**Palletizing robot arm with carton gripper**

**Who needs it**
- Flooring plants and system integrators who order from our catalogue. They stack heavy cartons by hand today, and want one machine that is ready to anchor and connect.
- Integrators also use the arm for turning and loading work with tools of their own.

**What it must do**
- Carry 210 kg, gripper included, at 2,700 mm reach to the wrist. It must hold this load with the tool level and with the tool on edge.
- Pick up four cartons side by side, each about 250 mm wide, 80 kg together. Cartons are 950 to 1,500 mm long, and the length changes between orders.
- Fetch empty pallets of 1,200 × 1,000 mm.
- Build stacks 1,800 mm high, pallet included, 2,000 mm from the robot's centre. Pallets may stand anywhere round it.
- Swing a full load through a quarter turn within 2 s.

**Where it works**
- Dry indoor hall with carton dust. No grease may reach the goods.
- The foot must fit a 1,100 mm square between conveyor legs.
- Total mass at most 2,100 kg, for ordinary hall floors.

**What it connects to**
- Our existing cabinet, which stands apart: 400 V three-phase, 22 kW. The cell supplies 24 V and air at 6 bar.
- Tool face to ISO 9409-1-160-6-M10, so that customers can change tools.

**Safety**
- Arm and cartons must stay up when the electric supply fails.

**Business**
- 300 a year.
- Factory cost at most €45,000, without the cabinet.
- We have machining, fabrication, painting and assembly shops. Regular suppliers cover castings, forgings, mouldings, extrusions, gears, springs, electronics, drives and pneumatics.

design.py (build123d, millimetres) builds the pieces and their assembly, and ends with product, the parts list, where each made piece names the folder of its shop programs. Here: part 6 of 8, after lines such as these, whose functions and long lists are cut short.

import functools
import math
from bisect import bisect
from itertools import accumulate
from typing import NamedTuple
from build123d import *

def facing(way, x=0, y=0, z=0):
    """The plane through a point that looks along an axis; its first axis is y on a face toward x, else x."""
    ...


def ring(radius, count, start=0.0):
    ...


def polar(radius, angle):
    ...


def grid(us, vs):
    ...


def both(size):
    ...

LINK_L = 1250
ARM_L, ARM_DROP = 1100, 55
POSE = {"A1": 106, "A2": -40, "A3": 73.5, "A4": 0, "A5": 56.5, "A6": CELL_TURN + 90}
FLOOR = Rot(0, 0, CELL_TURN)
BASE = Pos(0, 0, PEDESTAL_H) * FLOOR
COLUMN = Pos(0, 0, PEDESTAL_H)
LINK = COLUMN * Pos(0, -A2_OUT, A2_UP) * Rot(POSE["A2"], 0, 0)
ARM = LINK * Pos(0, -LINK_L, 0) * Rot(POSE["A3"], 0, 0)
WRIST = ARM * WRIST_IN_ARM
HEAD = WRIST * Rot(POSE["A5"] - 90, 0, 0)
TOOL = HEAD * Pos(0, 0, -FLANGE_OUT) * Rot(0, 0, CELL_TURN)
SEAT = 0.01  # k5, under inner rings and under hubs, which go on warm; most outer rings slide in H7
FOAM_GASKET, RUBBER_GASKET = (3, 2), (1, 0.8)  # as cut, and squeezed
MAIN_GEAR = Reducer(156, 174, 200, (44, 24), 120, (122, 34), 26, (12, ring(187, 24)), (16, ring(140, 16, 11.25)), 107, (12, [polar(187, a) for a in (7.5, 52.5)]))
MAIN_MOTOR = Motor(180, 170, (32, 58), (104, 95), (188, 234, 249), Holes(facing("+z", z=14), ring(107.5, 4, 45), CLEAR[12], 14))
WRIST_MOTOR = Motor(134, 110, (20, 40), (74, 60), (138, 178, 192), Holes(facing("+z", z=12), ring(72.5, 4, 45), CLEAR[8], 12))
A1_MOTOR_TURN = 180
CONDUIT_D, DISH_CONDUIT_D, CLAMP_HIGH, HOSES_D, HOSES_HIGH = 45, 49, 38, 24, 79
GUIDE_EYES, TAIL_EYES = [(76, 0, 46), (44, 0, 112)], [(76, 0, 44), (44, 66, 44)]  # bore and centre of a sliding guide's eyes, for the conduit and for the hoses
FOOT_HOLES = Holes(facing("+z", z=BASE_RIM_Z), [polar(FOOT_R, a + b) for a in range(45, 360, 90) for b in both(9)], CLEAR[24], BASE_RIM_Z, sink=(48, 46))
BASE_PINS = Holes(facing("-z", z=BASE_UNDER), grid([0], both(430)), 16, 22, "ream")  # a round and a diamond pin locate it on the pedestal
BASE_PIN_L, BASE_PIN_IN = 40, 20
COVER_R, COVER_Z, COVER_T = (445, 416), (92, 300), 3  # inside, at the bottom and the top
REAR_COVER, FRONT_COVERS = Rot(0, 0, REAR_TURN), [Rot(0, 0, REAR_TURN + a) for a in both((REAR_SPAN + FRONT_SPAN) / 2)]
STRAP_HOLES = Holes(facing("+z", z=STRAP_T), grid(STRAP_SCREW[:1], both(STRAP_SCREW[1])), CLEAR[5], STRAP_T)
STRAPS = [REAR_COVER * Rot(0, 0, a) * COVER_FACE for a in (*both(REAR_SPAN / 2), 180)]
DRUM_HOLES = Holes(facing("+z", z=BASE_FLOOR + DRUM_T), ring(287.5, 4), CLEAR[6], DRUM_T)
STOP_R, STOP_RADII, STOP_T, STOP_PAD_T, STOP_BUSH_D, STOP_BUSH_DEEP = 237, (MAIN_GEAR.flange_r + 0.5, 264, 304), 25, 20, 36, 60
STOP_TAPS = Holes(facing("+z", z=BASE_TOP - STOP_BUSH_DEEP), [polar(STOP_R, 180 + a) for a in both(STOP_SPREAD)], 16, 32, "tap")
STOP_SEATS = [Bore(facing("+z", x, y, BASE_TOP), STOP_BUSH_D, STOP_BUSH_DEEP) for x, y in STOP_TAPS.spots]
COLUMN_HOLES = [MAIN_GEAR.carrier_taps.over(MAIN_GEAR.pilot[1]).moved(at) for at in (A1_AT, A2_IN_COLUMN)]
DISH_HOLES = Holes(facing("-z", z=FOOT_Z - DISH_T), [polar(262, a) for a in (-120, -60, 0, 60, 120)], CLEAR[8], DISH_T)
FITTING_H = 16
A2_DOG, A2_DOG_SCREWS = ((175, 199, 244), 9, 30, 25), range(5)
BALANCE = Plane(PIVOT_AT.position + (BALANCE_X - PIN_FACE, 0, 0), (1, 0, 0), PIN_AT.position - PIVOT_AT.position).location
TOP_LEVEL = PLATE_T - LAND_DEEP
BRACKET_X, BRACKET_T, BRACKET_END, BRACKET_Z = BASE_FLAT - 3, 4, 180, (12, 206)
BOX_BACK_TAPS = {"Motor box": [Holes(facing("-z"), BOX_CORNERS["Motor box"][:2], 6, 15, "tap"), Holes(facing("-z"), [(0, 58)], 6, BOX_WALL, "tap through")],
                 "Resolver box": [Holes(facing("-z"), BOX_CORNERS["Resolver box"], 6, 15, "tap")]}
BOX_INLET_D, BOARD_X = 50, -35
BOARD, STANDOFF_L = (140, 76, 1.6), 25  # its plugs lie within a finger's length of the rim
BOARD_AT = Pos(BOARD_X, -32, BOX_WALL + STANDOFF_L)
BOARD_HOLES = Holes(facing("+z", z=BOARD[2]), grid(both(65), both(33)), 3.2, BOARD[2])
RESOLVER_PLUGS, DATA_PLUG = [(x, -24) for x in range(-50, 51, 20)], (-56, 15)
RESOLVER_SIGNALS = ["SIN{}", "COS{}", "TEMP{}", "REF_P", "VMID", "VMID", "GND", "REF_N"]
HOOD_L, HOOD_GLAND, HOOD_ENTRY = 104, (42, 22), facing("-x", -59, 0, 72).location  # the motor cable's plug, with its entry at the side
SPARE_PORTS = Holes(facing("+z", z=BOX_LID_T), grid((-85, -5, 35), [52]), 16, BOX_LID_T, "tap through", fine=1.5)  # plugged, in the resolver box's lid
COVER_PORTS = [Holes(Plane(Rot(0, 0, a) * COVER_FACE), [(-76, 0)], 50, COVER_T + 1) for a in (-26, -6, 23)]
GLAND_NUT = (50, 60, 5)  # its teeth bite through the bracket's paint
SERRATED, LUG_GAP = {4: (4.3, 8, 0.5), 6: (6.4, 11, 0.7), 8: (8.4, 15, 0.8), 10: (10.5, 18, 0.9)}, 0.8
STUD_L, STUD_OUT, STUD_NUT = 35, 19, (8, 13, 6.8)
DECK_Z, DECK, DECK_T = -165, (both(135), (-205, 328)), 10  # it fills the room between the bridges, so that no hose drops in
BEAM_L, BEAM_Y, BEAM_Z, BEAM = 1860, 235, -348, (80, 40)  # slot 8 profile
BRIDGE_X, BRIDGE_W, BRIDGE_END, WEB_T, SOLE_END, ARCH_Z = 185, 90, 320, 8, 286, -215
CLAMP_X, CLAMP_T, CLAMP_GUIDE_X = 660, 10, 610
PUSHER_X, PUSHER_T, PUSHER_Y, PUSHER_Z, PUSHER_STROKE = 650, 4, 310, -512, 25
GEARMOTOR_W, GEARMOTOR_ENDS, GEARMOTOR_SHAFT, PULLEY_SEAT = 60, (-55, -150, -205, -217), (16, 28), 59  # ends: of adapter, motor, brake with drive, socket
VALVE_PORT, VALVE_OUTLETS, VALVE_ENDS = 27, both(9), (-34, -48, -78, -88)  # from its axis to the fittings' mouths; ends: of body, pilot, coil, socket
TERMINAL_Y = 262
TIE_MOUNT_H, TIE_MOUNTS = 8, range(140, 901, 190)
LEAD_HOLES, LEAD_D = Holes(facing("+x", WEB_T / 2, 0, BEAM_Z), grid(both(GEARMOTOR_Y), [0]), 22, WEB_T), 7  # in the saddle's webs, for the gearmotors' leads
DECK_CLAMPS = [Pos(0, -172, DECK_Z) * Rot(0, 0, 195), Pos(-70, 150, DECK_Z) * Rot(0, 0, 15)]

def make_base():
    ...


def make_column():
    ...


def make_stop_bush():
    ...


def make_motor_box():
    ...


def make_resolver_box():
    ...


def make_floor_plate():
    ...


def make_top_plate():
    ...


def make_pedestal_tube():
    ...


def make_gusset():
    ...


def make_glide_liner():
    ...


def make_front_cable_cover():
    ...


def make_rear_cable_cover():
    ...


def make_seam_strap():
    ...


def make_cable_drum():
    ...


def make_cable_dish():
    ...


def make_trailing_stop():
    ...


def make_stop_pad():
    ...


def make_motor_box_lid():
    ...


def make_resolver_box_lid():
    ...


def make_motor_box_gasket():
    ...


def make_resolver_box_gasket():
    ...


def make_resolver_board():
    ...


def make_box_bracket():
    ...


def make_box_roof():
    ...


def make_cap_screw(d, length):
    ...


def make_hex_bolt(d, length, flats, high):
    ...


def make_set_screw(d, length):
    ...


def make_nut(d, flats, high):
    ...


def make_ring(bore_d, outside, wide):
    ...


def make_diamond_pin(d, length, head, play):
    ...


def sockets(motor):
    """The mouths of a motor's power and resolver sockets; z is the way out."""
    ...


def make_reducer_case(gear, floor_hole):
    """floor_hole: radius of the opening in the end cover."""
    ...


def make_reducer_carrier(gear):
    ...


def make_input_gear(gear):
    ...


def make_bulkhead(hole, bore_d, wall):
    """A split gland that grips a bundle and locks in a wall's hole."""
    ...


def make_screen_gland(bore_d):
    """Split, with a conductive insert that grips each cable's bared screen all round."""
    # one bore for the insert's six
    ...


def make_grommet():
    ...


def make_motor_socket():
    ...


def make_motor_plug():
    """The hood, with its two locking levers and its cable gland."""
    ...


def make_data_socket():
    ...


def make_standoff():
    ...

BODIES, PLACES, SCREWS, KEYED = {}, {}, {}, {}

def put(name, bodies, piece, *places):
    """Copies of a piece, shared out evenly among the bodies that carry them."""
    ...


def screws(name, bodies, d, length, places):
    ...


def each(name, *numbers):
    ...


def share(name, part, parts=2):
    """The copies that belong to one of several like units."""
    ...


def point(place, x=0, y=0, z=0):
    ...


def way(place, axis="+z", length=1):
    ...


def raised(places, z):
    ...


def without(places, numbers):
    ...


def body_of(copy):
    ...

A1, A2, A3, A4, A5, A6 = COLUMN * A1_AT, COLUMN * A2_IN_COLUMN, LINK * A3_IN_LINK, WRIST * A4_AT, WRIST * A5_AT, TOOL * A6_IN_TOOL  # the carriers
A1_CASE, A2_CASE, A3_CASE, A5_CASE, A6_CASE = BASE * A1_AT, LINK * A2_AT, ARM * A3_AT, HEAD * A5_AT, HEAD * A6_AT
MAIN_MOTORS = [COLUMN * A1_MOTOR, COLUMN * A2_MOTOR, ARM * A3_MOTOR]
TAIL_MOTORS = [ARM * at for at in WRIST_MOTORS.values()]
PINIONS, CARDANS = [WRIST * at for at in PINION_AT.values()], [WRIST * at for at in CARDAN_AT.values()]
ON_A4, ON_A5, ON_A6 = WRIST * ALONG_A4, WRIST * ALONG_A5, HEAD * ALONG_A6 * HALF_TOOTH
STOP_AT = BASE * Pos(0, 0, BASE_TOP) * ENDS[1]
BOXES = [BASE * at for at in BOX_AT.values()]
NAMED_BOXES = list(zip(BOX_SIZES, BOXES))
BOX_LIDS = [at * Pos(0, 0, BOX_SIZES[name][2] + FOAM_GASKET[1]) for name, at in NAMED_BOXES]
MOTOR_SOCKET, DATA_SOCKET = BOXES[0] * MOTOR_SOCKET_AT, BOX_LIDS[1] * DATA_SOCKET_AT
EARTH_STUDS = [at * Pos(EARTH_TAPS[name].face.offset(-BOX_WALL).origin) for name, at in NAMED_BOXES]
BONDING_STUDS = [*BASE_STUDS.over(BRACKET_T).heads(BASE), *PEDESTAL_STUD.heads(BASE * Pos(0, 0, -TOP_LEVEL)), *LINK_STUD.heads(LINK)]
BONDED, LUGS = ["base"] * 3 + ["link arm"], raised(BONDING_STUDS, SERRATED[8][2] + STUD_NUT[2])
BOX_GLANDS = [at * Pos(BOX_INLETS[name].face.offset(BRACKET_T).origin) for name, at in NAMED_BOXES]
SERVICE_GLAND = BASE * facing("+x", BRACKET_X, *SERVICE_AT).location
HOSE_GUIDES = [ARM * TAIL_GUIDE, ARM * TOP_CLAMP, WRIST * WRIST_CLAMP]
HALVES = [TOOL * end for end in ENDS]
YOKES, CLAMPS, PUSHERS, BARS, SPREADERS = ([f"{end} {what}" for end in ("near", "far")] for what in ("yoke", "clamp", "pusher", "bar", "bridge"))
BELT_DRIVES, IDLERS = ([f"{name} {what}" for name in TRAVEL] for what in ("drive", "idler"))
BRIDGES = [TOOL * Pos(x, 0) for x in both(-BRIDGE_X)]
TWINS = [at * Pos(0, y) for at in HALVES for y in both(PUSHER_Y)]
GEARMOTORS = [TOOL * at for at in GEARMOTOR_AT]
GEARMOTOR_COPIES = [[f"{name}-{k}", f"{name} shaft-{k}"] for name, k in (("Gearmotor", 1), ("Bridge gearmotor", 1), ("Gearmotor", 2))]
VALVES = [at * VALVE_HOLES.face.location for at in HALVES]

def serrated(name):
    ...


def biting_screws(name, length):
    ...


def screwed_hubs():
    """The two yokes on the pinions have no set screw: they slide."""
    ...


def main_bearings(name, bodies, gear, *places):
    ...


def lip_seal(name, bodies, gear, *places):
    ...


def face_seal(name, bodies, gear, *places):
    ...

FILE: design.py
def order():
    def start(*copies):
        return [{"put": list(copies)}]

    def step(place, axis, travel, *copies):
        return [{"put": list(copies), "from": way(place, axis), "travel": travel}]

    def own(axis, travel, copies):
        """Copies that each come in along an axis of their own."""
        sides = {}
        for copy in each(copies) if isinstance(copies, str) else copies:
            sides.setdefault(tuple(way(PLACES[copy], axis)), []).append(copy)
        return [{"put": together, "from": list(side), "travel": travel} for side, together in sides.items()]

    def screw(name, part=0, parts=1):
        return own("+z", SCREWS[name][1] + 1, share(name, part, parts))

    def one_by_one(steps):
        return [{**together, "put": [copy]} for together in steps for copy in together["put"]]

    def route(place, moves, *copies):
        return [{"put": list(copies), "path": [way(place, axis, length) for axis, length in moves]}]

    def through_window(copy, travel):
        """Into the column's hood, by the A2 motor's window."""
        across = LINK.position - PLACES[copy].position
        return [{"put": [copy], "path": [way(PLACES[copy], "+z", travel), way(COLUMN, (0, across.Y, across.Z)), way(COLUMN, "+x", 220)]}]

    def wound(*copies):
        return [{"put": [copy], "in_place": "wound"} for copy in copies]

    def group(name, *steps):
        return [{"group": name, "steps": sum(steps, [])}]

    def reducer(size, k=1):
        return [f"{size} reducer {part}-{k}" for part in ("case", "carrier", "input gear", "seal")] + each(f"{size} reducer bearing", 2 * k - 1, 2 * k)

    def motor(size, k):
        return [f"{size} motor {part}-{k}" for part in ("stator", "rotor", "brake", "resolver")]

    def bearing(name, k, axis, travel):
        return step(PLACES[f"{name} inner ring-{k}"], axis, travel, f"{name} inner ring-{k}", f"{name} outer ring-{k}")

    def key(shaft, *numbers):
        return own("+z", 8, [copy for (on, k), copy in KEYED.items() if on == shaft and k in (numbers or [k])])

    def set_screw(*hubs):
        return own("+z", 20, each("Hub set screw, thread lock", *[screwed_hubs().index(copy) + 1 for copy in hubs]))

    def cross_shaft(name, shaft, k, *more):
        return group(name, start(shaft), bearing("Bearing 6004", 2 * k + 1, "-z", 45), *more, own("-z", 35, [f"Bevel spacer-{k}"]), key(shaft))

    def cardan(k):
        """It is fixed to its motor on the bench and fed in with it; a hand in the hand hole leads the front yoke on to the pinion."""
        return group(f"cardan {k}", start(f"Cardan shaft-{k}"), key(f"Cardan shaft-{k}"),
                     step(CARDANS[k - 1], "-z", 32, *each("Universal joint yoke", k, k + 2), f"Universal joint cross-{k}"),
                     step(CARDANS[k - 1], "+z", 32, *each("Universal joint yoke", k + 4, k + 6), f"Universal joint cross-{k + 2}"), step(ARM, "+y", 50, *motor("Wrist", k)),
                     set_screw(*each("Universal joint yoke", k + 2, k + 4, k + 6))) + [{"put": [f"@cardan {k}"], "path": [way(WRIST, "+y", 140), way(CARDANS[k - 1], "+z", 700)]}]

    def pinion_set(k, axis):
        return (group(f"{axis} pinion", start(f"{axis} pinion-1"), bearing("Bearing 6205", k, "+z", 115)) + own("+z", 35, [f"Pinion seal-{k}"]) + step(WRIST, "-y", 210, f"@{axis} pinion")
                + bearing("Bearing 6004", k, "+z", 55) + own("+z", 40, [f"Pinion circlip-{k}", f"Pinion shaft circlip-{k}"]) + key(f"{axis} pinion-1"))

    def rail(guide, screw_name, k):
        """A rail with its carriages, its free screws, then the screw under each carriage, which is slid aside."""
        place, carriages = PLACES[f"{guide} rail-{k + 1}"], each(f"{guide} carriage")[k::4]
        free, steps = share(screw_name, k, 4), []
        for carriage in carriages:
            under = min(free, key=lambda copy: (PLACES[copy].position - PLACES[carriage].position).length)
            free.remove(under)
            steps.append({**own("+z", 30, [under])[0], "aside": {carriage: way(place, "+x" if body_of(carriage) in SPREADERS else "-x", 90)}})
        return step(place, "+z", 30, f"{guide} rail-{k + 1}", *carriages) + own("+z", 30, free) + steps

    def belt_drive(k, pulley):
        return (group(BELT_DRIVES[k], start(*GEARMOTOR_COPIES[k]), own("+z", 35, [pulley]), own("+z", 30, share("Pulley washer", k, 3)), screw("Pulley screw, thread lock", k, 3))
                + step(TOOL, "+z", 90, f"@{BELT_DRIVES[k]}"))

    def bridge(k):
        return (group(SPREADERS[k], start(*share("Bridge sole", k)), own("+z", 20, share("Bridge post", k)), own("+z", 20, share("Bridge web", k)), own("+y", 20, share("Upright", k)), own("+y", 20, share("Shelf", k)))
                + step(TOOL, "+z", 50, f"@{SPREADERS[k]}"))

    def yoke(k):
        first, second = share("Yoke plate", k)
        return (group(YOKES[k], start(first), own("+z", 20, share("Yoke strip", k)), own("-z", 90, share("Hook tip", k)), own("+x", 20, [second]),
                      own("-z", 20, share("Yoke post", k)), own("-z", 20, share("Yoke sole", k)))
                + step(TOOL, "+z", 400, f"@{YOKES[k]}"))

    def clamp(k):
        twins = [step(HALVES[k], "+x", 40, f"Twin cylinder body-{n}", f"Twin cylinder rods-{n}") for n in (2 * k + 1, 2 * k + 2)]
        angles = [group(f"angle {n + 1}", start(f"Cylinder angle-{n + 1}"), own("+z", 20, share("Angle rib", n, 4))) + step(HALVES[k], "+x", 20, f"@angle {n + 1}") for n in (2 * k, 2 * k + 1)]
        return (group(CLAMPS[k], start(*share("Clamp sole", k)), own("-z", 20, share("Clamp plate", k)), own("+z", 20, share("Stop lug", k)),
                      *angles, screw("Angle screw, thread lock", k, 2), *twins, own("+z", 5, share("Twin cylinder washer", k)), screw("Twin cylinder screw, thread lock", k, 2),
                      own("-x", 20, share("Pusher", k)), screw("Pusher screw, thread lock", k, 2))
                + step(TOOL, "-z", 300, f"@{CLAMPS[k]}"))

    def bar(k):
        return (group(BARS[k], start(*share("Vacuum bar", k)), own("+z", 20, share("Bar gasket", k)), own("+z", 20, share("Bar cap", k)), screw("Bar cap screw, thread lock", k, 2), own("-z", 20, share("Foam pad", k)),
                      own("+z", 20, share("Hanger plate", k)), screw("Hanger screw, thread lock", k, 2), own("+z", 12, share("Vacuum elbow", k)), own("+z", 12, share("Eye bolt", k)),
                      own("+z", 35, share("Hanger rod", k)), screw("Clevis screw", k, 2), own("+z", 22, share("Clevis nut", k)), own("+z", 180, share("Hanger spring", k)))
                + step(TOOL, "-z", 200, f"@{BARS[k]}"))

    base = [
        start("Floor plate-1"), own("+z", 50, "Pedestal tube"), own("+x", 50, "Gusset"), own("+z", 50, "Top plate"), own("-z", 30, ["Base dowel-1", "Diamond pin-1"]), own("+z", 50, "Base"), own("+z", 120, "Foot bolt"), own("+z", 320, "Cable drum"), screw("Drum screw"),
        group("trailing stop", start("Trailing stop-1"), own("+z", 20, "Stop pad")), step(BASE, "+z", 80, "@trailing stop"), own("+z", 100, "Stop bush"), screw("Stop bush screw"), own("+z", 35, ["Notch post-1"]),
        step(A1, "+z", 80, *reducer("Main")), screw("A1 case screw"), own("+z", 40, ["Main O-ring-1"]),
        own("+z", 30, ["Loop clamp-1"]), screw("Loop clamp screw, thread lock", 0, 2),
        own("+x", 60, "Rear cable cover"), own("+z", 5, each("Cable cover screw washer")[:2]), own("+z", 13, each("Cable cover screw")[:2]), own("+z", 12, "Cover grommet"),
        group("motor box", start("Motor box-1"), own("+z", 25, "Motor socket"), own("+z", 5, share("Socket screw washer", 0)), screw("Socket screw", 0, 2)),
        group("boxes", start("Box bracket-1"), own("+z", 20, "Box roof"), step(BOXES[0], "+z", 20, "@motor box"), own("+z", 20, "Resolver box"), screw("Box screw"), own("+z", 30, "Service gland"),
              own("+z", 20, ["Motor box gland-1", "Resolver box gland-1"]), own("-z", 10, "Gland nut"), own("+z", 5, "Earth stud washer"), screw("Earth stud"), own("+z", 15, each("Earth nut", 1, 2)),
              own("+z", 10, "Board standoff"), own("+z", 130, "Resolver board"), screw("Board screw")), step(BASE, "+x", 100, "@boxes"), own("+z", 5, "Box bracket screw washer"), screw("Box bracket screw"),
    ]
    column = [
        group("A1 buffer", start("Buffer block-1"), own("+z", 20, "Crush tube")),
        group("column", start("Column-1"), own("+z", 70, ["Pivot pin-1"]), screw("Pin flange screw", 0, 2), own("-z", 30, "Cable dish"), screw("Dish screw"), step(COLUMN, "-z", 35, "@A1 buffer"), screw("A1 buffer screw"), own("+z", 32, ["Zeroing gauge-1"]),
              through_window("Zeroing gauge-2", 32), through_window("Hose fitting-3", 95), through_window("Hose fitting-4", 95),
              own("+z", 30, ["Loop clamp-2"]), screw("Loop clamp screw, thread lock", 1, 2), own("-z", 90, "Cable spool"), screw("Spool screw, thread lock"), own("+z", 40, "A2 stop buffer"), screw("A2 buffer screw")),
        step(COLUMN, "+z", 150, "@column"), *[route(COLUMN, [("+z", 70), ((-u, -v, 0), 1), ("+z", 90), ("-x", 400)], copy) for copy, (u, v) in zip(each("Column screw"), COLUMN_HOLES[0].spots)],
        route(COLUMN, [("+z", 150), ("-x", 400)], *each("Hose fitting", 1, 2)), route(COLUMN, [("+z", 150), ("-x", 420)], *motor("Main", 1)), route(COLUMN, [("+z", 290), ("-x", 400)], *share("Main motor screw", 0, 3)),
        group("link arm", start("Link arm-1"), own("+z", 70, ["Pivot pin-2"]), screw("Pin flange screw", 1, 2), step(A2, "+z", 70, *reducer("Main", 2)), screw("A2 case screw"), own("+z", 45, "A2 dog dowel"), own("-z", 45, "A2 dog diamond pin"), own("+z", 50, "A2 stop dog"), screw("A2 dog screw"), own("+z", 35, ["Notch post-2"]),
              own("+z", 40, ["Main O-ring-2"]), own("+z", 10, each("Oil plug", 5, 6)), own("+z", 20, "A3 stop buffer"), screw("A3 buffer screw")),
        step(COLUMN, "-x", 400, "@link arm"), screw("Column screw", 1, 2), step(COLUMN, "+x", 280, *motor("Main", 2)), screw("Main motor screw", 1, 3),
        group("piston", start("Piston rod-1"), own("-z", 45, "Piston O-ring"), wound("Back-up ring-1"), own("-z", 48, "Piston"), own("-z", 25, "Piston seal"), wound("Piston guide strip-1")),
        group("cylinder head", start("Cylinder head-1"), wound("Rod guide strip-1"), own("+z", 14, "Rod seal"), own("+z", 10, "Seal gland"), own("-z", 10, "Barrel O-ring")),
        group("counterbalance", start("Rear eye-1"), bearing("Pivot bearing", 1, "+z", 45), own("+z", 10, "Balance barrel"), step(BALANCE, "+z", 200, "@piston"),
              step(BALANCE, "+z", 290, "@cylinder head"), own("+z", 240, "Rod bellows"), own("+z", 370, "Tie rod"), own("+z", 20, "Tie nut"), own("+z", 36, "Rod eye"),
              bearing("Pivot bearing", 2, "+z", 45), own("-z", 6, each("Snap ring", 1, 3)), own("+z", 6, each("Snap ring", 2, 4)),
              own("+z", 5, each("Accumulator sealing ring") + each("Port sealing ring")), own("+z", 20, "Accumulator"), own("+z", 14, ["Pressure gauge-1", "Filling valve-1", "Bursting disc-1"])),
        step(COLUMN, "-x", 300, "@counterbalance"), own("+z", 10, "Pin washer"), screw("Pin screw, thread lock"),
    ]
    arm = [
        group("wrist root", start("Wrist root-1"), own("-z", 130, "Tube seal"), pinion_set(1, "A4"), pinion_set(2, "A5")),
        group("plug-in shaft", start("Plug-in shaft-1"), key("Plug-in shaft-1"), own("-z", 35, "Front coupling"), own("+z", 35, "Rear coupling"),
              set_screw("Front coupling-1", "Rear coupling-1"), bearing("Bearing 6005", 5, "-z", 20), step(ARM, "+y", 50, *motor("Wrist", 3))),
        group("arm", start("Arm-1"), step(ARM, "-y", 50, "@wrist root"), own("+z", 100, "Bonded seal"), screw("Wrist root screw"),
              step(ARM, "-x", 230, *reducer("A3")), screw("A3 case screw"), own("+z", 40, "A3 dog dowel"), own("-z", 40, "A3 dog diamond pin"), own("+z", 30, "A3 stop dog"), screw("A3 dog screw"), own("+z", 10, "A3 O-ring"), own("+z", 10, each("Oil plug", 7, 8))),
        step(ARM, "+x", 100, "@arm"), own("+z", 70, "Clamp ring"), screw("A3 carrier screw"), step(ARM, "+x", 130, *motor("Main", 3)), screw("Main motor screw", 2, 3),
        own("+y", 30, "Motor plate"), screw("Motor plate screw"), cardan(1), cardan(2), step(ARM, "+y", 800, "@plug-in shaft"), screw("Wrist motor screw"),
        own("+z", 25, ["Sight cover-1", "Hand hole cap-1"]),
    ]
    wrist = [
        cross_shaft("A6 cross shaft", "Long cross shaft-1", 1), cross_shaft("A5 cross shaft", "Long cross shaft-2", 2), cross_shaft("A6 input shaft", "Short cross shaft-1", 3, bearing("Bearing 6004", 8, "+z", 70)),
        *[group(f"{axis} reducer", start(*reducer(axis)), own("-z", 25, f"{axis} case O-ring")) for axis in ("A5", "A6")],
        group("head", start("Head-1"), bearing("Head bearing", 1, "+z", 30), own("+z", 15, "Head seal"), step(ON_A6, "+z", 140, "@A6 input shaft"), own("+z", 80, ["Cross circlip-3"]),
              route(HEAD, [("+z", 26), ("+x", 130)], "Bevel gear-3"), step(A6, "+z", 60, "@A6 reducer"), screw("A6 case screw"), own("+z", 10, "A6 O-ring"),
              step(A5, "+z", 50, "@A5 reducer"), screw("A5 case screw"), own("+z", 35, ["Notch post-4"]), own("+z", 32, ["Zeroing gauge-6"]), own("+z", 10, "A5 O-ring"), own("+z", 10, each("Oil plug", 9, 10, 11, 12))),
        group("core shaft", start("A6 core shaft-1"), key("A6 core shaft-1", 1), own("-z", 100, ["Bevel gear-4"])),
        group("tube shaft", start("A5 tube shaft-1"), bearing("Bearing 6005", 3, "-z", 58), own("-z", 19, ["Hollow shaft seal-1"])),
        group("A4 gearing", start(*reducer("A4")), step(A4, "+z", 220, "@tube shaft"), own("-z", 35, ["Hollow shaft circlip-1"]), key("A5 tube shaft-1", 1), own("-z", 45, ["Hollow bevel gear-1"]),
              own("-z", 15, ["Needle bearing cup-1", "Needle bearing needles-1"]),
              own("+z", 82, "A4 wheel"), own("+z", 62, "Wheel circlip"), key("A5 tube shaft-1", 2), own("+z", 56, "A5 wheel"), own("+z", 36, "Wheel spacer"),
              bearing("Bearing 6005", 4, "+z", 30), own("+z", 30, "A4 O-ring"), own("-z", 45, "A4 case O-ring")),
        group("sleeve", start("A6 sleeve-1"), bearing("Bearing 6005", 1, "-z", 45), own("-z", 6, ["Hollow shaft seal-2"]), key("A6 sleeve-1", 1)),
        group("trunnion", start("Trunnion-1"), bearing("Bearing 6005", 2, "-z", 62), own("+z", 50, "Sleeve seal"), step(ON_A5, "-z", 90, "@sleeve"), own("-z", 35, ["Hollow shaft circlip-2"]),
              own("-z", 32, ["Hollow bevel gear-2"]), key("A6 sleeve-1", 2), own("+z", 30, "Hollow pulley"),
              own("+z", 200, "A5 through shaft"), key("A5 through shaft-1"), own("+z", 45, "Plain pulley"), bearing("Bearing 6004", 9, "+z", 15)),
        group("wrist", start("Fork-1"), own("+z", 15, "Fork plug, thread lock"), bearing("Bearing 6002", 1, "+z", 160), own("+z", 150, "Tip circlip"),
              step(WRIST, "-x", 110, "@A6 cross shaft"), own("+z", 80, ["Cross circlip-1"]), route(WRIST, [("+x", 26), ("+y", 150)], "Bevel gear-1"),
              step(WRIST, "+y", 160, "@core shaft"), step(WRIST, "-y", 300, "Tip washer-1"), own("+z", 300, "Tip screw, thread lock"), step(WRIST, "-y", 300, "Tip cap-1"),
              route(WRIST, [((1, 1, 0), 4), ("+y", 90)], "Bevel gear-2"), step(WRIST, "-x", 110, "@A5 cross shaft"), own("+z", 80, ["Cross circlip-2"]),
              own("+z", 70, "Cross shaft seal"), own("+z", 60, "Pulley"), own("+z", 60, "Wide pulley"), bearing("Bearing 6004", 4, "+z", 15), bearing("Bearing 6004", 6, "+z", 15),
              step(WRIST, "+y", 285, "@A4 gearing"), screw("A4 carrier screw"), key("A6 core shaft-1", 2),
              step(WRIST, "-y", 260, "@head"), own("+x", 50, "Cheek cap"), screw("A5 carrier screw"), screw("Cheek cap screw"), step(WRIST, "-x", 220, "@trunnion"), screw("Trunnion screw, thread lock"),
              wound("A6 belt-1", "A5 belt-1"), own("+z", 10, "Cover dowel"), own("-x", 25, "Belt cover gasket"), own("-x", 25, "Belt cover"), screw("Belt cover screw"),
              *[step(WRIST, "-x", 70, f"{name} hub-1", f"{name}-1") for name in ("Tension roller", "Wide tension roller")], screw("Roller screw"), own("+z", 15, "Roller cap")),
        step(WRIST, "-y", 200, "@wrist"), one_by_one(screw("A4 case screw")), own("-z", 20, "Tool flange"), screw("Flange screw"), own("+z", 14, "Flange dowel"),
        own("-z", 30, "Adapter disc"), screw("Adapter screw"),
    ]
    dress = [
        own("+z", 10, each("Oil plug", 1, 2, 3, 4)), own("+z", 25, "Gear room plug"), own("+z", 32, each("Zeroing gauge", 3, 4, 5)), own("+z", 35, ["Notch post-3"]),
        own("+z", 30, "Elbow bracket"), screw("Elbow bracket screw, thread lock"), own("+x", 40, "Wrist bracket"), screw("Wrist bracket screw"),
        own("+z", 20, "Bonding stud"), own("+z", 22, "Bonding stud washer"), own("+z", 22, share("Bonding nut", 0)),
        own("+y", 90, "Conduit and hose clamp"), own("+z", 20, each("Conduit clamp") + each("Tool conduit clamp", 1) + each("Conduit guide") + each("Tail guide")),
        one_by_one(own("+z", 21, each("Conduit clamp screw, thread lock") + each("Hose clamp screw, thread lock")[:-4])),
    ]
    gripper = [
        group("spacer", start("Spacer disc-1"), own("-z", 20, "Spacer tube"), own("-z", 20, "Spacer foot"), own("+z", 20, "Deck dowel")), step(TOOL, "-z", 20, "@spacer"),
        one_by_one(own("+z", 5, "Spacer disc washer") + screw("Spacer screw")),
        group("saddle", start("Deck-1"), own("-z", 20, "Saddle web"), own("+y", 20, "Saddle cheek"), own("-z", 20, "Saddle foot"), own("+z", 20, "Lead gland")),
        *[group(f"end plate {k}", start(f"End plate-{k}"), own("+x", 20, [f"End tab-{k}"])) for k in (1, 2)],
        group("frame", start("@end plate 1"), step(TOOL, "-x", 30, *each("Beam")), screw("End plate screw", 0, 2),
              step(TOOL, "-x", BEAM_L, *each("Slot nut strip"), *each("Short slot nut strip"), *each("Slot nut")), step(HALVES[1], "+x", 30, "@end plate 2"), screw("End plate screw", 1, 2), own("+z", 12, "Tie mount"),
              *[rail(*names, k) for names in (("Guide", "Rail screw"), ("Clamp guide", "Clamp rail screw")) for k in range(4)],
              own("+z", 20, each("Travel stop") + each("Long travel stop")), own("+z", 55, "Travel stop screw"),
              *[belt_drive(k, pulley) for k, pulley in enumerate(each("Drive pulley") + each("Wide drive pulley"))], screw("Gearmotor screw"),
              *[step(TOOL, "+z", 80, f"{kind} fork-{k}", f"{kind} pulley-{k}") for kind, k in (("Idler", 1), ("Idler", 2), ("Wide idler", 1))],
              wound("Yoke belt-1", "Bridge belt-1", "Clamp belt-1"), step(TOOL, "+z", 30, *each("Idler shim")[1::2]), step(TOOL, "-z", 50, *each("Idler shim")[::2]), screw("Idler screw"),
              yoke(0), yoke(1), bridge(0), bridge(1), clamp(0), clamp(1), one_by_one(screw("Carriage screw")),
              own("-x", 90, ["Upper belt clamp-1"]), own("-z", 100, [copy for name in ("Upper", "Lower", "Wide lower", "Wide upper") for copy in each(f"{name} belt clamp")][1:]),
              one_by_one(screw("Belt clamp screw")),
              *[own("+z", 20, [f"Pusher valve-{k}", f"Valve coil-{k}"]) for k in (1, 2)], screw("Valve screw"),
              step(TOOL, "+z", 80, "@saddle"), screw("Saddle screw"), own("-z", 30, "Hanger bush"), own("+z", 15, "Bush nut"), bar(0), bar(1), own("+z", 30, "Hanger nut"),
              own("+z", 20, ["Valve terminal-1", *each("Tool conduit clamp", 2, 3)]), screw("Terminal screw"), own("+z", 17, each("Hose clamp screw, thread lock")[-4:])),
        step(TOOL, "-z", 100, "@frame"), one_by_one(own("+z", 5, "Spacer foot washer") + screw("Deck screw") + own("+z", 25, "Deck washer") + own("+z", 20, "Deck nut")),
    ]
    lids = [group("motor box lid", start("Motor box lid-1"), own("-z", 20, "Motor box gasket")), step(BOXES[0], "+z", 30, "@motor box lid"),
            group("resolver box lid", start("Resolver box lid-1"), own("+z", 25, ["Data socket-1", *each("Blanking plug")]), own("+z", 5, share("Socket screw washer", 1)), screw("Socket screw", 1, 2),
                  own("-z", 20, "Resolver box gasket")), step(BOXES[1], "+z", 30, "@resolver box lid")]
    closing = [  # after the harness is laid
        *[group(f"cover {k}", start(f"Front cable cover-{k}"), own("-z", 220, [f"Glide liner-{k}"])) + step(BASE * at, "+x", 420, f"@cover {k}") for k, at in enumerate(FRONT_COVERS, 1)],
        own("+z", 5, each("Cable cover screw washer")[2:]), own("+z", 13, each("Cable cover screw")[2:]), own("+z", 10, "Seam strap"), screw("Seam screw, thread lock"),
        own("+z", 20, ["Hub lid-1", "Elbow lid-1"]), screw("Lid screw, thread lock"), own("+z", 30, "Hub gland"),
        own("+z", 10, ["Earth nut-3"]), own("+z", 15, share("Bonding nut", 1)),
    ]
    return sum(base + column + arm + wrist + dress + gripper + closing + lids, []) + own("+z", 5, "Box lid screw washer") + screw("Box lid screw") + own("+z", 30, "Motor plug")


def carrying(turn, reach, height):
    """The axes, from the pose as drawn, that put the wrist's centre at a reach and height from A2 with the gripper level."""
    forearm, apart = math.hypot(ARM_L, ARM_DROP), math.hypot(reach, height)
    a2 = -math.degrees(math.atan2(height, reach) + math.acos((LINK_L ** 2 + apart ** 2 - forearm ** 2) / (2 * LINK_L * apart))) - POSE["A2"]
    a3 = 180 - math.degrees(math.acos((LINK_L ** 2 + forearm ** 2 - apart ** 2) / (2 * LINK_L * forearm)) + math.atan2(ARM_DROP, ARM_L)) - POSE["A3"]
    return {"A1": turn, "A2": round(a2, 1), "A3": round(a3, 1), "A5": round(-a2 - a3, 1)}


def show():
    yokes, bridges, clamps = YOKES[0], SPREADERS[0], CLAMPS[0]
    moves = [({**carrying(0, 1650, 650), clamps: 125, yokes: 200}, 1), ({**carrying(-75, 1500, 700), "A4": 20, "A6": 90, yokes: 480}, 1.3), ({**carrying(-75, 1750, 300), "A4": 0, yokes: 260, bridges: 110}, 1),
             ({clamps: 0, **dict.fromkeys(PUSHERS, PUSHER_STROKE), yokes: 140}, 0.6), ({**carrying(-75, 1450, 850), yokes: 0}, 0.8), ({**carrying(0, 1650, 650), "A6": 0}, 1.3),
             (dict.fromkeys(POSE, 0), 0.9), (dict.fromkeys([*PUSHERS, bridges], 0), 1)]
    return [{"move": move, "seconds": seconds} for move, seconds in moves]


# ---- Wiring

CONDUIT, DISH_CONDUIT = "conduit 34", "conduit 37"
POWER_CORES = [("U", "brown"), ("V", "black"), ("PE", "green-yellow"), ("BRAKE+", "white"), ("BRAKE-", "blue"), ("W", "grey")]
RESOLVER_CORES = [(1, "yellow"), (11, "red"), (8, "brown"), (10, "pink"), (2, "green"), (12, "blue"), (9, "white"), (7, "grey")]  # the motor's pins; the first and fifth core are a pair, and so on


def fitted(on, by, mouth, **more):
    return {"on": on, "by": by, "at": point(mouth), "out": way(mouth), "row": way(mouth, "+x"), **more}


def lug(number, out):
    """A ring terminal between the two nuts of a bonding stud."""
    return {**fitted(f"Bonding stud-{number}", "ring M8", LUGS[number - 1] * facing(out).location), "row": way(LUGS[number - 1])}


def gripped(copy, z=CLAMP_HIGH, axis="+x"):
    return {"by": copy, "at": point(PLACES[copy], z=z), "along": way(PLACES[copy], axis)}


def breakout(place, at, along, **more):
    return {"at": point(place, *at), "along": way(place, along), **more}


def led(place, *spots):
    return [point(place, *spot) for spot in spots]


def guided(guide, eye):
    """The way through an eye of a sliding guide."""
    return led(HOSE_GUIDES[guide], *[(x, *(GUIDE_EYES if guide else TAIL_EYES)[eye][1:]) for x in both(30)])


def round_a1(radius, z, *angles):
    return led(COLUMN, *[(*polar(radius, angle), z) for angle in angles])


def covered(cover, *via):
    return {"via": list(via), "cover": cover}


def hose(colour, d, first, second):
    return {"kind": f"{colour} PU hose", "d": d, "from": first, "to": second}


def on_floor(x):
    """Where a cable leaves for the cabinet or the cell's supply."""
    return {"by": "open", "at": point(FLOOR, x, -560, 16), "out": way(FLOOR, "+y")}

def robot_harness():
    terminal = TOOL * Pos(0, TERMINAL_Y, DECK_Z)
    contacts = {str(pin): point(MOTOR_SOCKET, u, v, -14) for pin, (u, v) in enumerate(grid(range(-45, 46, 10), range(-9, 10, 6)), 1)}
    ends = {"X30": fitted("Motor socket-1", "screw", MOTOR_SOCKET * facing("-z", z=-14).location, pins=contacts, amps=40, mm2=6),
            "cell": on_floor(610),
            "valves": fitted("Valve terminal-1", "M12 power 5", terminal * facing("-y", 55, -46, 26).location * Rot(0, 0, 90), exit=way(TOOL, "-x")),
            **{f"air {k}": fitted("Valve terminal-1", "fitting", terminal * facing("-y", 11 + 22 * k, -42, 55).location) for k in (1, 2)}}
    cables = [hose("red", 12, "cell", "air 1"), hose("red", 12, "cell", "air 2"),
              {"kind": "5x0.34 screened robot cable", "d": 8, "from": "cell", "to": "valves", "cores": bus_cores(6.5, 2.5)}]
    for n, (axis, place) in enumerate(zip(POSE, MAIN_MOTORS + TAIL_MOTORS), 1):
        motor, stator, size, d, amps = (MAIN_MOTOR, f"Main motor stator-{n}", 4, 13, 17) if n <= 3 else (WRIST_MOTOR, f"Wrist motor stator-{n - 3}", 1.5, 10, 6)
        power, resolver = (place * mouth for mouth in sockets(motor))
        ends.update({f"XM{n}": fitted(stator, "M23 6", power, keyed="coded insert", amps=28, mm2=4), f"XP{n}": fitted(stator, "M23 12", resolver, keyed="coded insert"),
                     f"J{n}": {"board": "Resolver board-1", "ref": f"J{n}", "fitted_in_place": True, "keyed": "numbered sleeves"}})
        cables += [{"kind": f"6x{size} screened robot cable 600 V", "d": d, "from": "X30", "to": f"XM{n}",
                    "cores": [["PE" if net == "PE" else f"{axis} {net}", str(6 * n - 6 + pin), str(pin), f"{colour} 1.5 mm2" if "BRAKE" in net else colour,
                               0 if net == "PE" else amps if len(net) == 1 else 1] for pin, (net, colour) in enumerate(POWER_CORES, 1)]},
                   {"kind": "4x2x0.14 screened twisted pair robot cable", "d": 5.4, "from": f"J{n}", "to": f"XP{n}",
                    "cores": [[net.format(n), str(k), str(pin), colour, 0.05] for k, (net, (pin, colour)) in enumerate(zip(RESOLVER_SIGNALS, RESOLVER_CORES), 1)]}]
    holds = {**{f"c{k}": gripped(copy) for k, copy in enumerate(each("Loop clamp") + each("Conduit clamp"), 1)},
             **{f"{kind}{k}": gripped(copy, z) for k, copy in enumerate(each("Conduit and hose clamp") + each("Tool conduit clamp"), 1) for kind, z in (("d", CLAMP_HIGH), ("h", HOSES_HIGH))},
             "hub": {**gripped("Hub gland-1", 9, "+z"), "after": "Hub gland-1"}, "gland": gripped("Service gland-1", 9, "+z"),
             "power": gripped("Motor box gland-1", 12, "+z"), "signals": gripped("Resolver box gland-1", 12, "+z"),
             "base": breakout(BASE, (153, 318, 68), (-0.93, 0.35, -0.12)),
             "slot": breakout(COLUMN, (-352, 10, 320), (0, 0.85, 0.52)), "front": breakout(COLUMN, (10, -398, 356), (-1, -0.2, 0)), "tail": breakout(ARM, (110, 190, -18), (0, 0.17, -0.98)),
             "deck": breakout(TOOL * DECK_CLAMPS[1], (25, 0, CLAMP_HIGH), "+x"), "airs": breakout(TOOL * DECK_CLAMPS[1], (39.5, -4, HOSES_HIGH - 3), (1, -0.2, -0.15))}
    runs = [
        covered("braid", "X30", 146, "power", 750, *led(BASE, (372, -226, 167), (338, -130, 140), (340, 0, 100), (315, 140, 75), (245, 250, 70)), "base"),
        *[[f"J{n}", 185, *led(BOXES[1] * Pos(BOARD_X, 0), (x, -50, 68), (x / 2, -6, 86), (x / 8, 36, 58)), "signals"] for n, (x, _) in enumerate(RESOLVER_PLUGS, 1)],
        covered("braid", "signals", 590, *led(BASE, (425, -80, 168), (385, -10, 165), (360, 120, 148), (290, 245, 105)), "base"),
        covered("ties", "cell", 1255, *led(BASE, (615, -300, -515), (615, -60, -390), (600, 30, -150), (590, 110, 70), (535, 135, 158)), "gland", 400, *led(BASE, (412, 138, 167), (335, 190, 145), (250, 265, 98)), "base"),
        # round A1 in a rolling loop
        covered("sleeve", "base", 162, "c1", 1890, *round_a1(390, 57, *range(115, 245, 25)), *round_a1(394, 168, 267), *round_a1(381, 280, 245), *round_a1(365, 280, 220), "c2", 118, "slot"),
        ["slot", 365, *led(COLUMN, (-310, 85, 390), (-230, 110, 450)), "XM1"],
        ["slot", 400, *led(COLUMN, (-315, 85, 410), (-230, 110, 490)), "XP1"],
        ["slot", 870, *led(COLUMN, (-325, 75, 420), (-260, 30, 550), (-100, -70, 625), (60, -115, 635), (145, -185, 640)), "XM2"],
        ["slot", 935, *led(COLUMN, (-335, 80, 430), (-265, 45, 565), (-100, -50, 635), (70, -98, 640), (180, -175, 640)), "XP2"],
        covered(DISH_CONDUIT, "slot", 393, *led(COLUMN, (-338, 130, 356), (-285, 255, 356)), "d1", 645, *round_a1(388, 356, 96, 72, 48), "d2", 680, *round_a1(388, 356, 0, -25, -50), "d3", 94, "front"),
        # along A2 into the link arm, and round the elbow to the tail
        covered(CONDUIT, "front", 1150, *led(COLUMN, (-280, -380, 400), (-470, -360, 470), (-555, -352, 610), (-500, -350, 730)), "hub",
                1190, *led(LINK, (-285, -50, 0), (-262, -180, 0), (-280, -450, 0), (-325, -700, 0), (-372, -820, 5), (-400, -940, 40)), "c3",
                648, *led(LINK, (-380, -1190, -85), (-335, -1335, -140), (-250, -1410, -205)), "c4", 226, "c5", 540, *led(ARM, (128, -160, 148), (125, -40, 162), (118, 60, 145), (114, 130, 105)), "c6", 70, "tail"),
        ["c3", 160, *led(LINK, (-384, -1010, 14), (-366, -1005, 42)), "link"],
        ["tail", 225, *led(ARM, (135, 200, -85), (190, 160, -112)), "XM3"],
        ["tail", 260, *led(ARM, (155, 205, -78), (230, 160, -108)), "XP3"],
        ["tail", 600, *led(ARM, (175, 225, -100), (270, 235, -10), (230, 226, 105), (130, 230, 125)), "XM4"],
        ["tail", 495, *led(ARM, (165, 215, -85), (245, 225, -20), (215, 222, 65), (125, 232, 85)), "XP4"],
        ["tail", 240, *led(ARM, (102, 205, -110), (92, 235, -178)), "XM5"],
        ["tail", 290, *led(ARM, (105, 192, -130), (92, 228, -215)), "XP5"],
        ["tail", 550, *led(ARM, (155, 190, -125), (240, 200, -130), (235, 215, -40), (130, 230, -35)), "XM6"],
        ["tail", 140, *led(ARM, (100, 222, -67)), "XP6"],
        # the tool's conduit and hoses run outside. From the link arm's clamp to the gripper's they are one free length, which slides through
        # three guides: as A4 and A6 wind it round the wrist, they draw on the bow behind the elbow
        covered(CONDUIT, "front", 1250, *led(COLUMN, (-220, -500, 345), (-400, -620, 340), (-490, -600, 560), (-475, -570, 850)), "d4",
                4090, *led(LINK, (-468, -490, 110), (-470, -420, 330), (-450, -430, 570), (-350, -690, 640), (-210, -1010, 430)), *guided(0, 0), *led(ARM, (-75, 30, 205)), *guided(1, 0),
                *led(ARM, (40, -400, 200), (143, -559, 165), (243, -729, 70)), *guided(2, 0),
                *led(TOOL, (250, 150, 60), (240, 0, -60), (170, -120, -118)), "d5", 520, *led(TOOL, (-80, -165, -127), (-155, -90, -126), (-172, 20, -126), (-140, 110, -127)), "d6", 25, "deck"),
        ["deck", 102, "valves"],
        covered("ties", "slot", 420, *led(COLUMN, (-358, 120, 392), (-290, 255, 397)), "h1", 645, *round_a1(388, 397, 96, 72, 48), "h2", 680, *round_a1(388, 397, 0, -25, -50), "h3",
                1400, *led(COLUMN, (-80, -440, 405), (-240, -555, 345), (-430, -660, 320), (-535, -620, 560), (-520, -570, 850)), "h4"),
        # where the hoses slide they are wrapped, as ties would catch in the guides
        covered("red spiral", "h4", 4160, *led(LINK, (-512, -480, 110), (-510, -385, 330), (-475, -395, 600), (-350, -700, 700), (-210, -1040, 490)), *guided(0, 1), *led(ARM, (-75, 50, 262)), *guided(1, 1),
                *led(ARM, (50, -410, 245), (168, -580, 203), (290, -745, 95)), *guided(2, 1),
                *led(TOOL, (280, 140, 95), (245, -20, -5), (160, -128, -70)), "h5"),
        covered("ties", "h5", 490, *led(TOOL, (-68, -165, -86), (-135, -90, -84), (-150, 30, -84), (-125, 115, -86)), "h6", 40, "airs"),
        *[["airs", 85 + 19 * k, f"air {k}"] for k in (1, 2)],
    ]
    return {"name": "Robot", "after": "Deck nut-8", "ends": {**ends, "link": lug(4, "+x")}, "holds": holds, "runs": runs, "cables": cables, "wires": [["PE", "X30.37", "link.1", "4 mm2 flex green-yellow"]]}


def data_lead():
    nets = [("+24V_IN", "red", 0.3), ("TX_P", "white", 0.05), ("RX_P", "green", 0.05), ("GND", "black", 0.3), ("TX_N", "brown", 0.05), ("RX_N", "yellow", 0.05)]
    cups = {str(pin): point(DATA_SOCKET, u, v, -10) for pin, (u, v) in enumerate(ring(6, 6), 1)}
    return {"name": "Data lead", "after": "Deck nut-8",
            "ends": {"J7": {"board": "Resolver board-1", "ref": "J7"}, "X31": fitted("Data socket-1", "solder", DATA_SOCKET * facing("-z", z=-10).location, pins=cups)},
            "runs": [covered("twisted", "J7", 270, *led(BOXES[1], (-88, -14, 70), (-40, -12, 60), (40, 10, 46), (82, 40, 50)), "X31")],
            "wires": [[net, f"J7.{pin}", f"X31.{pin}", f"AWG24 {colour}", amps] for pin, (net, colour, amps) in enumerate(nets, 1)]}


def earth_lead():
    """Earths the boxes, and through their bracket and its serrated washers the base. The motors' PE cores earth column and arm, a wire of its own the link arm."""
    return {"name": "Earth lead", "after": "Deck nut-8",
            "ends": {"PE": fitted("Motor socket-1", "screw", MOTOR_SOCKET * facing("-z", -52, 0, -14).location),
                     "stud": {**fitted("Earth stud-1", "ring M6", EARTH_STUDS[0] * facing("-y", z=5.2).location), "row": way(EARTH_STUDS[0])}},
            "runs": [["PE", 180, *led(BOXES[0], (10, -58, 88), (-36, -68, 45)), "stud"]],
            "wires": [["PE", "PE.1", "stud.1", "4 mm2 green-yellow"]]}


def cabinet_cables():
    """The ready-made motor and data cables, from their plugs down to the floor."""
    hood = fitted("Motor socket-1", "heavy-duty", MOTOR_SOCKET * HOOD_ENTRY * Pos(0, 0, HOOD_GLAND[1]), drawn="Motor plug-1")
    data = fitted("Data socket-1", "M23 12", DATA_SOCKET * Pos(0, 0, 26), exit=[0, 0, -1])
    return [{"name": name, "ends": {"plug": plug, "cabinet": on_floor(x)}, "runs": [["plug", length, *led(BASE, *spots), "cabinet"]], "cables": [{"kind": kind, "d": d, "from": "plug", "to": "cabinet"}]}
            for name, kind, d, plug, x, length, spots in (
                ("Motor cable", "ready-made screened motor cable 600 V", 26, hood, 655, 840, [(622, -220, -150), (638, -225, -370), (652, -370, -500)]),
                ("Data cable", "ready-made screened data cable", 8, data, 570, 1210, [(615, 60, -20), (590, 40, -330), (572, -200, -515)]))]


def pedestal_strap():
    return {"name": "Pedestal strap", "after": "Deck nut-8", "ends": {"base": lug(1, "-y"), "pedestal": lug(3, "-x")},
            "runs": [["base", 90, "pedestal"]], "wires": [["PE", "base.1", "pedestal.1", "6 mm2 flex green-yellow"]]}


def grease_hose(k, side):
    """Leads a port of the A1 reducer out to its plug on the column's side."""
    ends = {end: fitted(copy, "fitting", PLACES[copy] * Pos(0, 0, FITTING_H)) for end, copy in zip(("port", "plug"), each("Hose fitting", k + 1, k + 3))}
    return {"name": f"A1 grease hose {k + 1}", "after": "Hose fitting-2", "ends": ends,
            "runs": [["port", 375 - 15 * k, *led(COLUMN, (45, side * 112, 425), (120, side * 90, 550)), "plug"]], "cables": [hose("clear", 8, "port", "plug")]}


def outlet(x, y, by="fitting", **more):
    """A port under the valve terminal."""
    return fitted("Valve terminal-1", by, TOOL * facing("-z", x, TERMINAL_Y + y, DECK_Z).location, **more)


def tied(copy, place, at, along):
    return {"tie": copy, **breakout(place, at, along)}


def on_gripper(name, ends, holds, runs, cables):
    return {"name": name, "after": "Hose clamp screw, thread lock-18", "ends": ends, "holds": holds, "runs": runs, "cables": cables}


def bus_cores(amps, mm2):
    """The 24 V supply and the fieldbus, in one cable."""
    cores = (("DRAIN", "grey", 0), ("V+", f"red {mm2} mm2", amps), ("V-", f"black {mm2} mm2", amps), ("CAN_H", "white", 0.1), ("CAN_L", "blue", 0.1))
    return [[net, pin, pin, colour, load] for pin, (net, colour, load) in zip("12345", cores)]


def vacuum_hose(k, side):
    """It is tied under the bridge's arch; its bow inside the saddle gives the slack for the bridge's travel."""
    elbow = PLACES[f"Vacuum elbow-{k + 1}"] * facing("+y", 0, 26, 23).location
    bow = led(TOOL * Pos(0, 0, -16 * k), (35 * side, 205, -232), (-10 * side, 130, -226), (-10 * side, 45, -220), (70 * side, 0, -226), (135 * side, -25, -230))
    arch = tied(f"Bridge web-{2 * k + 1}", BRIDGES[k], ((BRIDGE_W - WEB_T) / 2, -120, ARCH_Z - 8), (0.4 * side, -1, 0))
    return on_gripper(f"{BARS[k]} hose", {"valve": outlet(46 * side, -20), "bar": fitted(f"Vacuum elbow-{k + 1}", "fitting", elbow)}, {"arch": arch},
                      [["valve", 690 + 20 * k, *bow, "arch", 395, *led(BRIDGES[k], (52, -235, -248), (62, -300, -308), (50, -370, -385)), "bar"]], [hose("red", 12, "valve", "bar")])


def gearmotor_lead(k):
    """From its drop under the valve terminal, through the saddle's cheek and web, and along its lane between the belts."""
    drop, spots = [((-16, -18), [(-10, 200, -272), (-10, 135, -295), (-42, 94, -338)]), ((0, 14), [(0, 225, -276), (5, 100, -270), (10, -20, -280), (-28, -78, -332)]),
                   ((16, -18), [(10, 200, -272), (10, 135, -295), (42, 94, -338)])][k]
    ends = {"drop": outlet(*drop, "M12 power 5", keyed="numbered sleeves"), "motor": fitted(GEARMOTOR_COPIES[k][0], "M12 power 5", GEARMOTORS[k] * facing("-x", GEARMOTOR_ENDS[3]).location)}
    return on_gripper(f"{BELT_DRIVES[k]} lead", ends, {"web": gripped(f"Lead gland-{k + 1}", 11, "+z")}, [["drop", (300, 520, 290)[k], *led(TOOL, *spots), "web", 531, "motor"]],
                      [{"kind": "5x0.34 screened cable", "d": LEAD_D, "from": "drop", "to": "motor", "cores": bus_cores(5.5, 1)}])


def pusher_feed(k, side):
    """Along the beam to the valve, round which the spare length is coiled."""
    half, face = HALVES[k], VALVES[k]
    ends = {"air": outlet(28 * side, 24), "coil": outlet(48 * side, 22, "M8 3"),
            "inlet": fitted(f"Pusher valve-{k + 1}", "fitting", face * facing("-y", 0, -VALVE_PORT, -15).location), "plug": fitted(f"Valve coil-{k + 1}", "M8 3", face * facing("-x", VALVE_ENDS[3], 0, -15).location)}
    holds = {"out": breakout(TOOL, (46 * side, TERMINAL_Y + 22, -240), "-z"),
             **{f"beam {n}": tied(copy, PLACES[copy], (0, 0, TIE_MOUNT_H + 6), "+x") for n, copy in enumerate(share("Tie mount", k), 1)},
             "split": breakout(half, ((992, 10, -248), (985, -140, -305))[k], (0, -side, 0))}
    bight = led(half, *([(955, 240, -312), (1010, 245, -310), (1030, 190, -322), (1005, 130, -305), (994, 75, -262)], [(962, -200, -310)])[k])
    runs = [["air", 80, "out"], ["coil", 47, "out"],
            covered("ties", "out", 165, *led(TOOL, (56 * side, 256, -284), (92 * side, 222, -302)), "beam 1", 191, "beam 2", 191, "beam 3", 191, "beam 4", 191, "beam 5", (400, 140)[k], *bight, "split"),
            ["split", (345, 300)[k], *led(half, *[(995, -55, -290)][k:], (990, -40, -362), (975, 22, -398), (958, 66, -368)), "inlet"],
            ["split", (185, 105)[k], *led(half, *[(984, -65, -248), (966, -92, -278)][2 * k:]), "plug"]]
    cables = [hose("black", 8, "air", "inlet"), {"kind": "2x0.25 cable", "d": 4, "from": "coil", "to": "plug", "cores": [[f"COIL{k + 1}", "4", "4", "black", 0.1], ["V-", "3", "3", "blue", 0.1]]}]  # M8: 4 is switched, 3 is 0 V
    return on_gripper(f"{PUSHERS[k]} feed", ends, holds, runs, cables)


def pusher_hose(k, n):
    """One line of a pusher's valve, which a tee shares between its two cylinders."""
    half, off = HALVES[k], 12 * n - 6
    ends = {"valve": fitted(f"Pusher valve-{k + 1}", "fitting", VALVES[k] * facing("+y", VALVE_OUTLETS[n], VALVE_PORT, -15).location),
            "tee": {"by": "splice", "body": CLAMPS[k], **breakout(half, (850, -215, PUSHER_Z - 3 * off), "+y")},
            **{f"twin {m}": fitted(f"Twin cylinder body-{2 * k + m}", "fitting", TWINS[2 * k + m - 1] * facing("+x", CLAMP_X + CLAMP_T + 101, 0, PUSHER_Z - off).location) for m in (1, 2)}}
    runs = [["valve", 880 + 70 * n, *led(half, (965, 90 + off, -240), (988, 132 + off, -290), (985, 128, -400), (985, 122, -528 - 30 * n), (965, 80, -622 - 45 * n), (935, 13, -640 - 45 * n), (900, -57, -591 - 45 * n), (865, -125, -520 - 45 * n)), "tee"],
            ["tee", 145, "twin 1"], ["tee", 595, *led(half, (850, 0, -540 - 3 * off), (850, 240, -520 - 3 * off)), "twin 2"]]
    return on_gripper(f"{PUSHERS[k]} hose {n + 1}", ends, {}, runs, [hose("black", 6, "tee", other) for other in ("valve", "twin 1", "twin 2")])


def harnesses():
    return [robot_harness(), data_lead(), earth_lead(), pedestal_strap(), *cabinet_cables(), *map(gearmotor_lead, range(3))] + [harness for k, side in enumerate((1, -1)) for harness in (
        grease_hose(k, -side), vacuum_hose(k, side), pusher_feed(k, side), pusher_hose(k, 0), pusher_hose(k, 1))]


if __name__ == "__main__":
    assembly = Compound(children=[
        # Pedestal and base
        *put("Floor plate", "base", make_floor_plate(), FLOOR),  # Floor plate
        *put("Pedestal tube", "base", make_pedestal_tube(), FLOOR),  # Pedestal tube
        *put("Gusset", "base", make_gusset(), *[FLOOR * Rot(0, 0, a) for a in range(45, 360, 90)]),  # Gusset
        *put("Top plate", "base", make_top_plate(), BASE * Pos(0, 0, -TOP_LEVEL)),  # Top plate
        *put("Base", "base", make_base(), BASE),  # Base
        *put("Base dowel", "base", make_ring(0, BASE_PINS.d + SEAT, BASE_PIN_L), BASE_PINS.heads(BASE)[0] * Pos(0, 0, -BASE_PIN_IN)),  # Base dowel
        *put("Diamond pin", "base", make_diamond_pin(BASE_PINS.d, BASE_PIN_L, BASE_PIN_IN + 2, 0.1), BASE_PINS.heads(BASE)[1] * Pos(0, 0, -BASE_PIN_IN)),  # Diamond pin
        *put("Foot bolt", "base", make_cap_screw(24, 70), *FOOT_HOLES.heads(BASE)),  # Foot bolt
        *put("Trailing stop", "trailing stop", make_trailing_stop(), STOP_AT),  # Trailing stop
        *put("Stop pad", "trailing stop", make_stop_pad(), STOP_AT),  # Stop pad
        *put("Stop bush", "base", make_stop_bush(), *[BASE * seat.face.location for seat in STOP_SEATS]),  # Stop bush
        *screws("Stop bush screw", "base", 16, 120, STOP_TAPS.over(STOP_BUSH_DEEP + STOP_T + 6).heads(BASE)),  # Stop bush screw
        *put("Cable drum", "base", make_cable_drum(), BASE),  # Cable drum
        *screws("Drum screw", "base", 6, 10, DRUM_HOLES.heads(BASE)),  # Drum screw
        *put("Rear cable cover", "base", make_rear_cable_cover(), BASE * REAR_COVER),  # Rear cable cover
        *put("Front cable cover", "base", make_front_cable_cover(), *[BASE * at for at in FRONT_COVERS]),  # Front cable cover
        *put("Glide liner", "base", make_glide_liner(), *[BASE * at for at in FRONT_COVERS]),  # Glide liner
        *put("Seam strap", "base", make_seam_strap(), *[BASE * at for at in STRAPS]),  # Seam strap
        *screws("Seam screw, thread lock", "base", 5, 8, STRAP_HOLES.heads(*[BASE * at for at in STRAPS])),  # Seam screw, thread lock
        *put("Cover grommet", "base", make_grommet(), *[at * Pos(0, 0, -COVER_T - 0.5) for port in COVER_PORTS for at in port.heads(BASE * REAR_COVER)]),  # Cover grommet
        *serrated("Cable cover screw washer"),  # Cable cover screw washer
        *biting_screws("Cable cover screw", 12),  # Cable cover screw
        *put("Box bracket", "base", make_box_bracket(), BASE),  # Box bracket
        *put("Box roof", "base", make_box_roof(), BASE),  # Box roof
        *serrated("Box bracket screw washer"),  # Box bracket screw washer
        *biting_screws("Box bracket screw", 20),  # Box bracket screw
        *put("Motor box", "base", make_motor_box(), BOXES[0]),  # Motor box
        *put("Resolver box", "base", make_resolver_box(), BOXES[1]),  # Resolver box
        *screws("Box screw", "base", 6, 16, [at for name, box in NAMED_BOXES for taps in BOX_BACK_TAPS[name] for at in taps.over(BRACKET_T).heads(box)]),  # Box screw
        *serrated("Earth stud washer"),  # Earth stud washer
        *biting_screws("Earth stud", 25),  # Earth stud
        *put("Earth nut", "base", make_nut(6, 10, 5.2), *EARTH_STUDS, EARTH_STUDS[0] * Pos(0, 0, 5.2 + LUG_GAP)),  # Earth nut
        *put("Bonding stud", BONDED, make_set_screw(8, STUD_L), *raised(BONDING_STUDS, STUD_OUT)),  # Bonding stud
        *put("Bonding stud washer", BONDED, make_ring(*SERRATED[8]), *BONDING_STUDS),  # Bonding stud washer
        *put("Bonding nut", BONDED * 2, make_nut(*STUD_NUT), *raised(BONDING_STUDS, SERRATED[8][2]), *raised(LUGS, LUG_GAP)),  # Bonding nut
        *put("Motor box gland", "base", make_screen_gland(35.5), BOX_GLANDS[0]),  # Motor box gland
        *put("Resolver box gland", "base", make_screen_gland(17), BOX_GLANDS[1]),  # Resolver box gland
        *put("Gland nut", "base", make_nut(*GLAND_NUT), *raised(BOX_GLANDS, -GLAND_NUT[2])),  # Gland nut
        *put("Board standoff", "base", make_standoff(), *[at * Pos(0, 0, -STANDOFF_L - BOARD[2]) for at in BOARD_HOLES.heads(BOXES[1] * BOARD_AT)]),  # Board standoff
        *put("Resolver board", "base", make_resolver_board(), BOXES[1] * BOARD_AT),  # Resolver board
        *screws("Board screw", "base", 3, 6, BOARD_HOLES.heads(BOXES[1] * BOARD_AT)),  # Board screw
        *put("Motor box lid", "base", make_motor_box_lid(), BOX_LIDS[0]),  # Motor box lid
        *put("Resolver box lid", "base", make_resolver_box_lid(), BOX_LIDS[1]),  # Resolver box lid
        *put("Motor box gasket", "base", make_motor_box_gasket(), BOX_LIDS[0] * Pos(0, 0, -sum(FOAM_GASKET) / 2)),  # Motor box gasket
        *put("Resolver box gasket", "base", make_resolver_box_gasket(), BOX_LIDS[1] * Pos(0, 0, -sum(FOAM_GASKET) / 2)),  # Resolver box gasket
        *put("Blanking plug", "base", make_hex_bolt(16, 7, 20, 4), *SPARE_PORTS.heads(BOX_LIDS[1])),  # Blanking plug
        *serrated("Box lid screw washer"),  # Box lid screw washer
        *biting_screws("Box lid screw", 16),  # Box lid screw
        *put("Motor socket", "base", make_motor_socket(), MOTOR_SOCKET),  # Motor socket
        *put("Motor plug", "base", make_motor_plug(), MOTOR_SOCKET),  # Motor plug
        *put("Data socket", "base", make_data_socket(), DATA_SOCKET),  # Data socket
        *serrated("Socket screw washer"),  # Socket screw washer
        *biting_screws("Socket screw", 12),  # Socket screw
        *put("Service gland", "base", make_bulkhead(40, 24, BRACKET_T), SERVICE_GLAND),  # Service gland

        # A1 and A2
        *put("Main reducer case", ["base", "link arm"], make_reducer_case(MAIN_GEAR, 0), A1_CASE, A2_CASE),  # Main reducer case
        *put("Main reducer carrier", "column", make_reducer_carrier(MAIN_GEAR), A1, A2),  # Main reducer carrier
        *put("Main reducer input gear", ["A1 rotor", "A2 rotor"], make_input_gear(MAIN_GEAR), A1 * Rot(0, 0, A1_MOTOR_TURN), A2),  # Main reducer input gear
        *main_bearings("Main reducer bearing", "column", MAIN_GEAR, A1, A2),  # Main reducer bearing
        *lip_seal("Main reducer seal", "column", MAIN_GEAR, A1, A2),  # Main reducer seal
        *face_seal("Main O-ring", "column", MAIN_GEAR, A1, A2),  # Main O-ring
        *screws("A1 case screw", "base", 12, 45, MAIN_GEAR.case_holes.heads(A1_CASE)),  # A1 case screw
        *screws("A2 case screw", "link arm", 12, 50, without(MAIN_GEAR.case_holes.heads(A2_CASE), A2_DOG_SCREWS)),  # A2 case screw
        *put("Column", "column", make_column(), COLUMN),  # Column
        *screws("Column screw", "column", 16, 60, [at for holes in COLUMN_HOLES for at in holes.heads(COLUMN)]),  # Column screw
        *put("Cable dish", "column", make_cable_dish(), COLUMN),  # Cable dish
        *screws("Dish screw", "column", 8, 25, DISH_HOLES.heads(COLUMN)),  # Dish screw
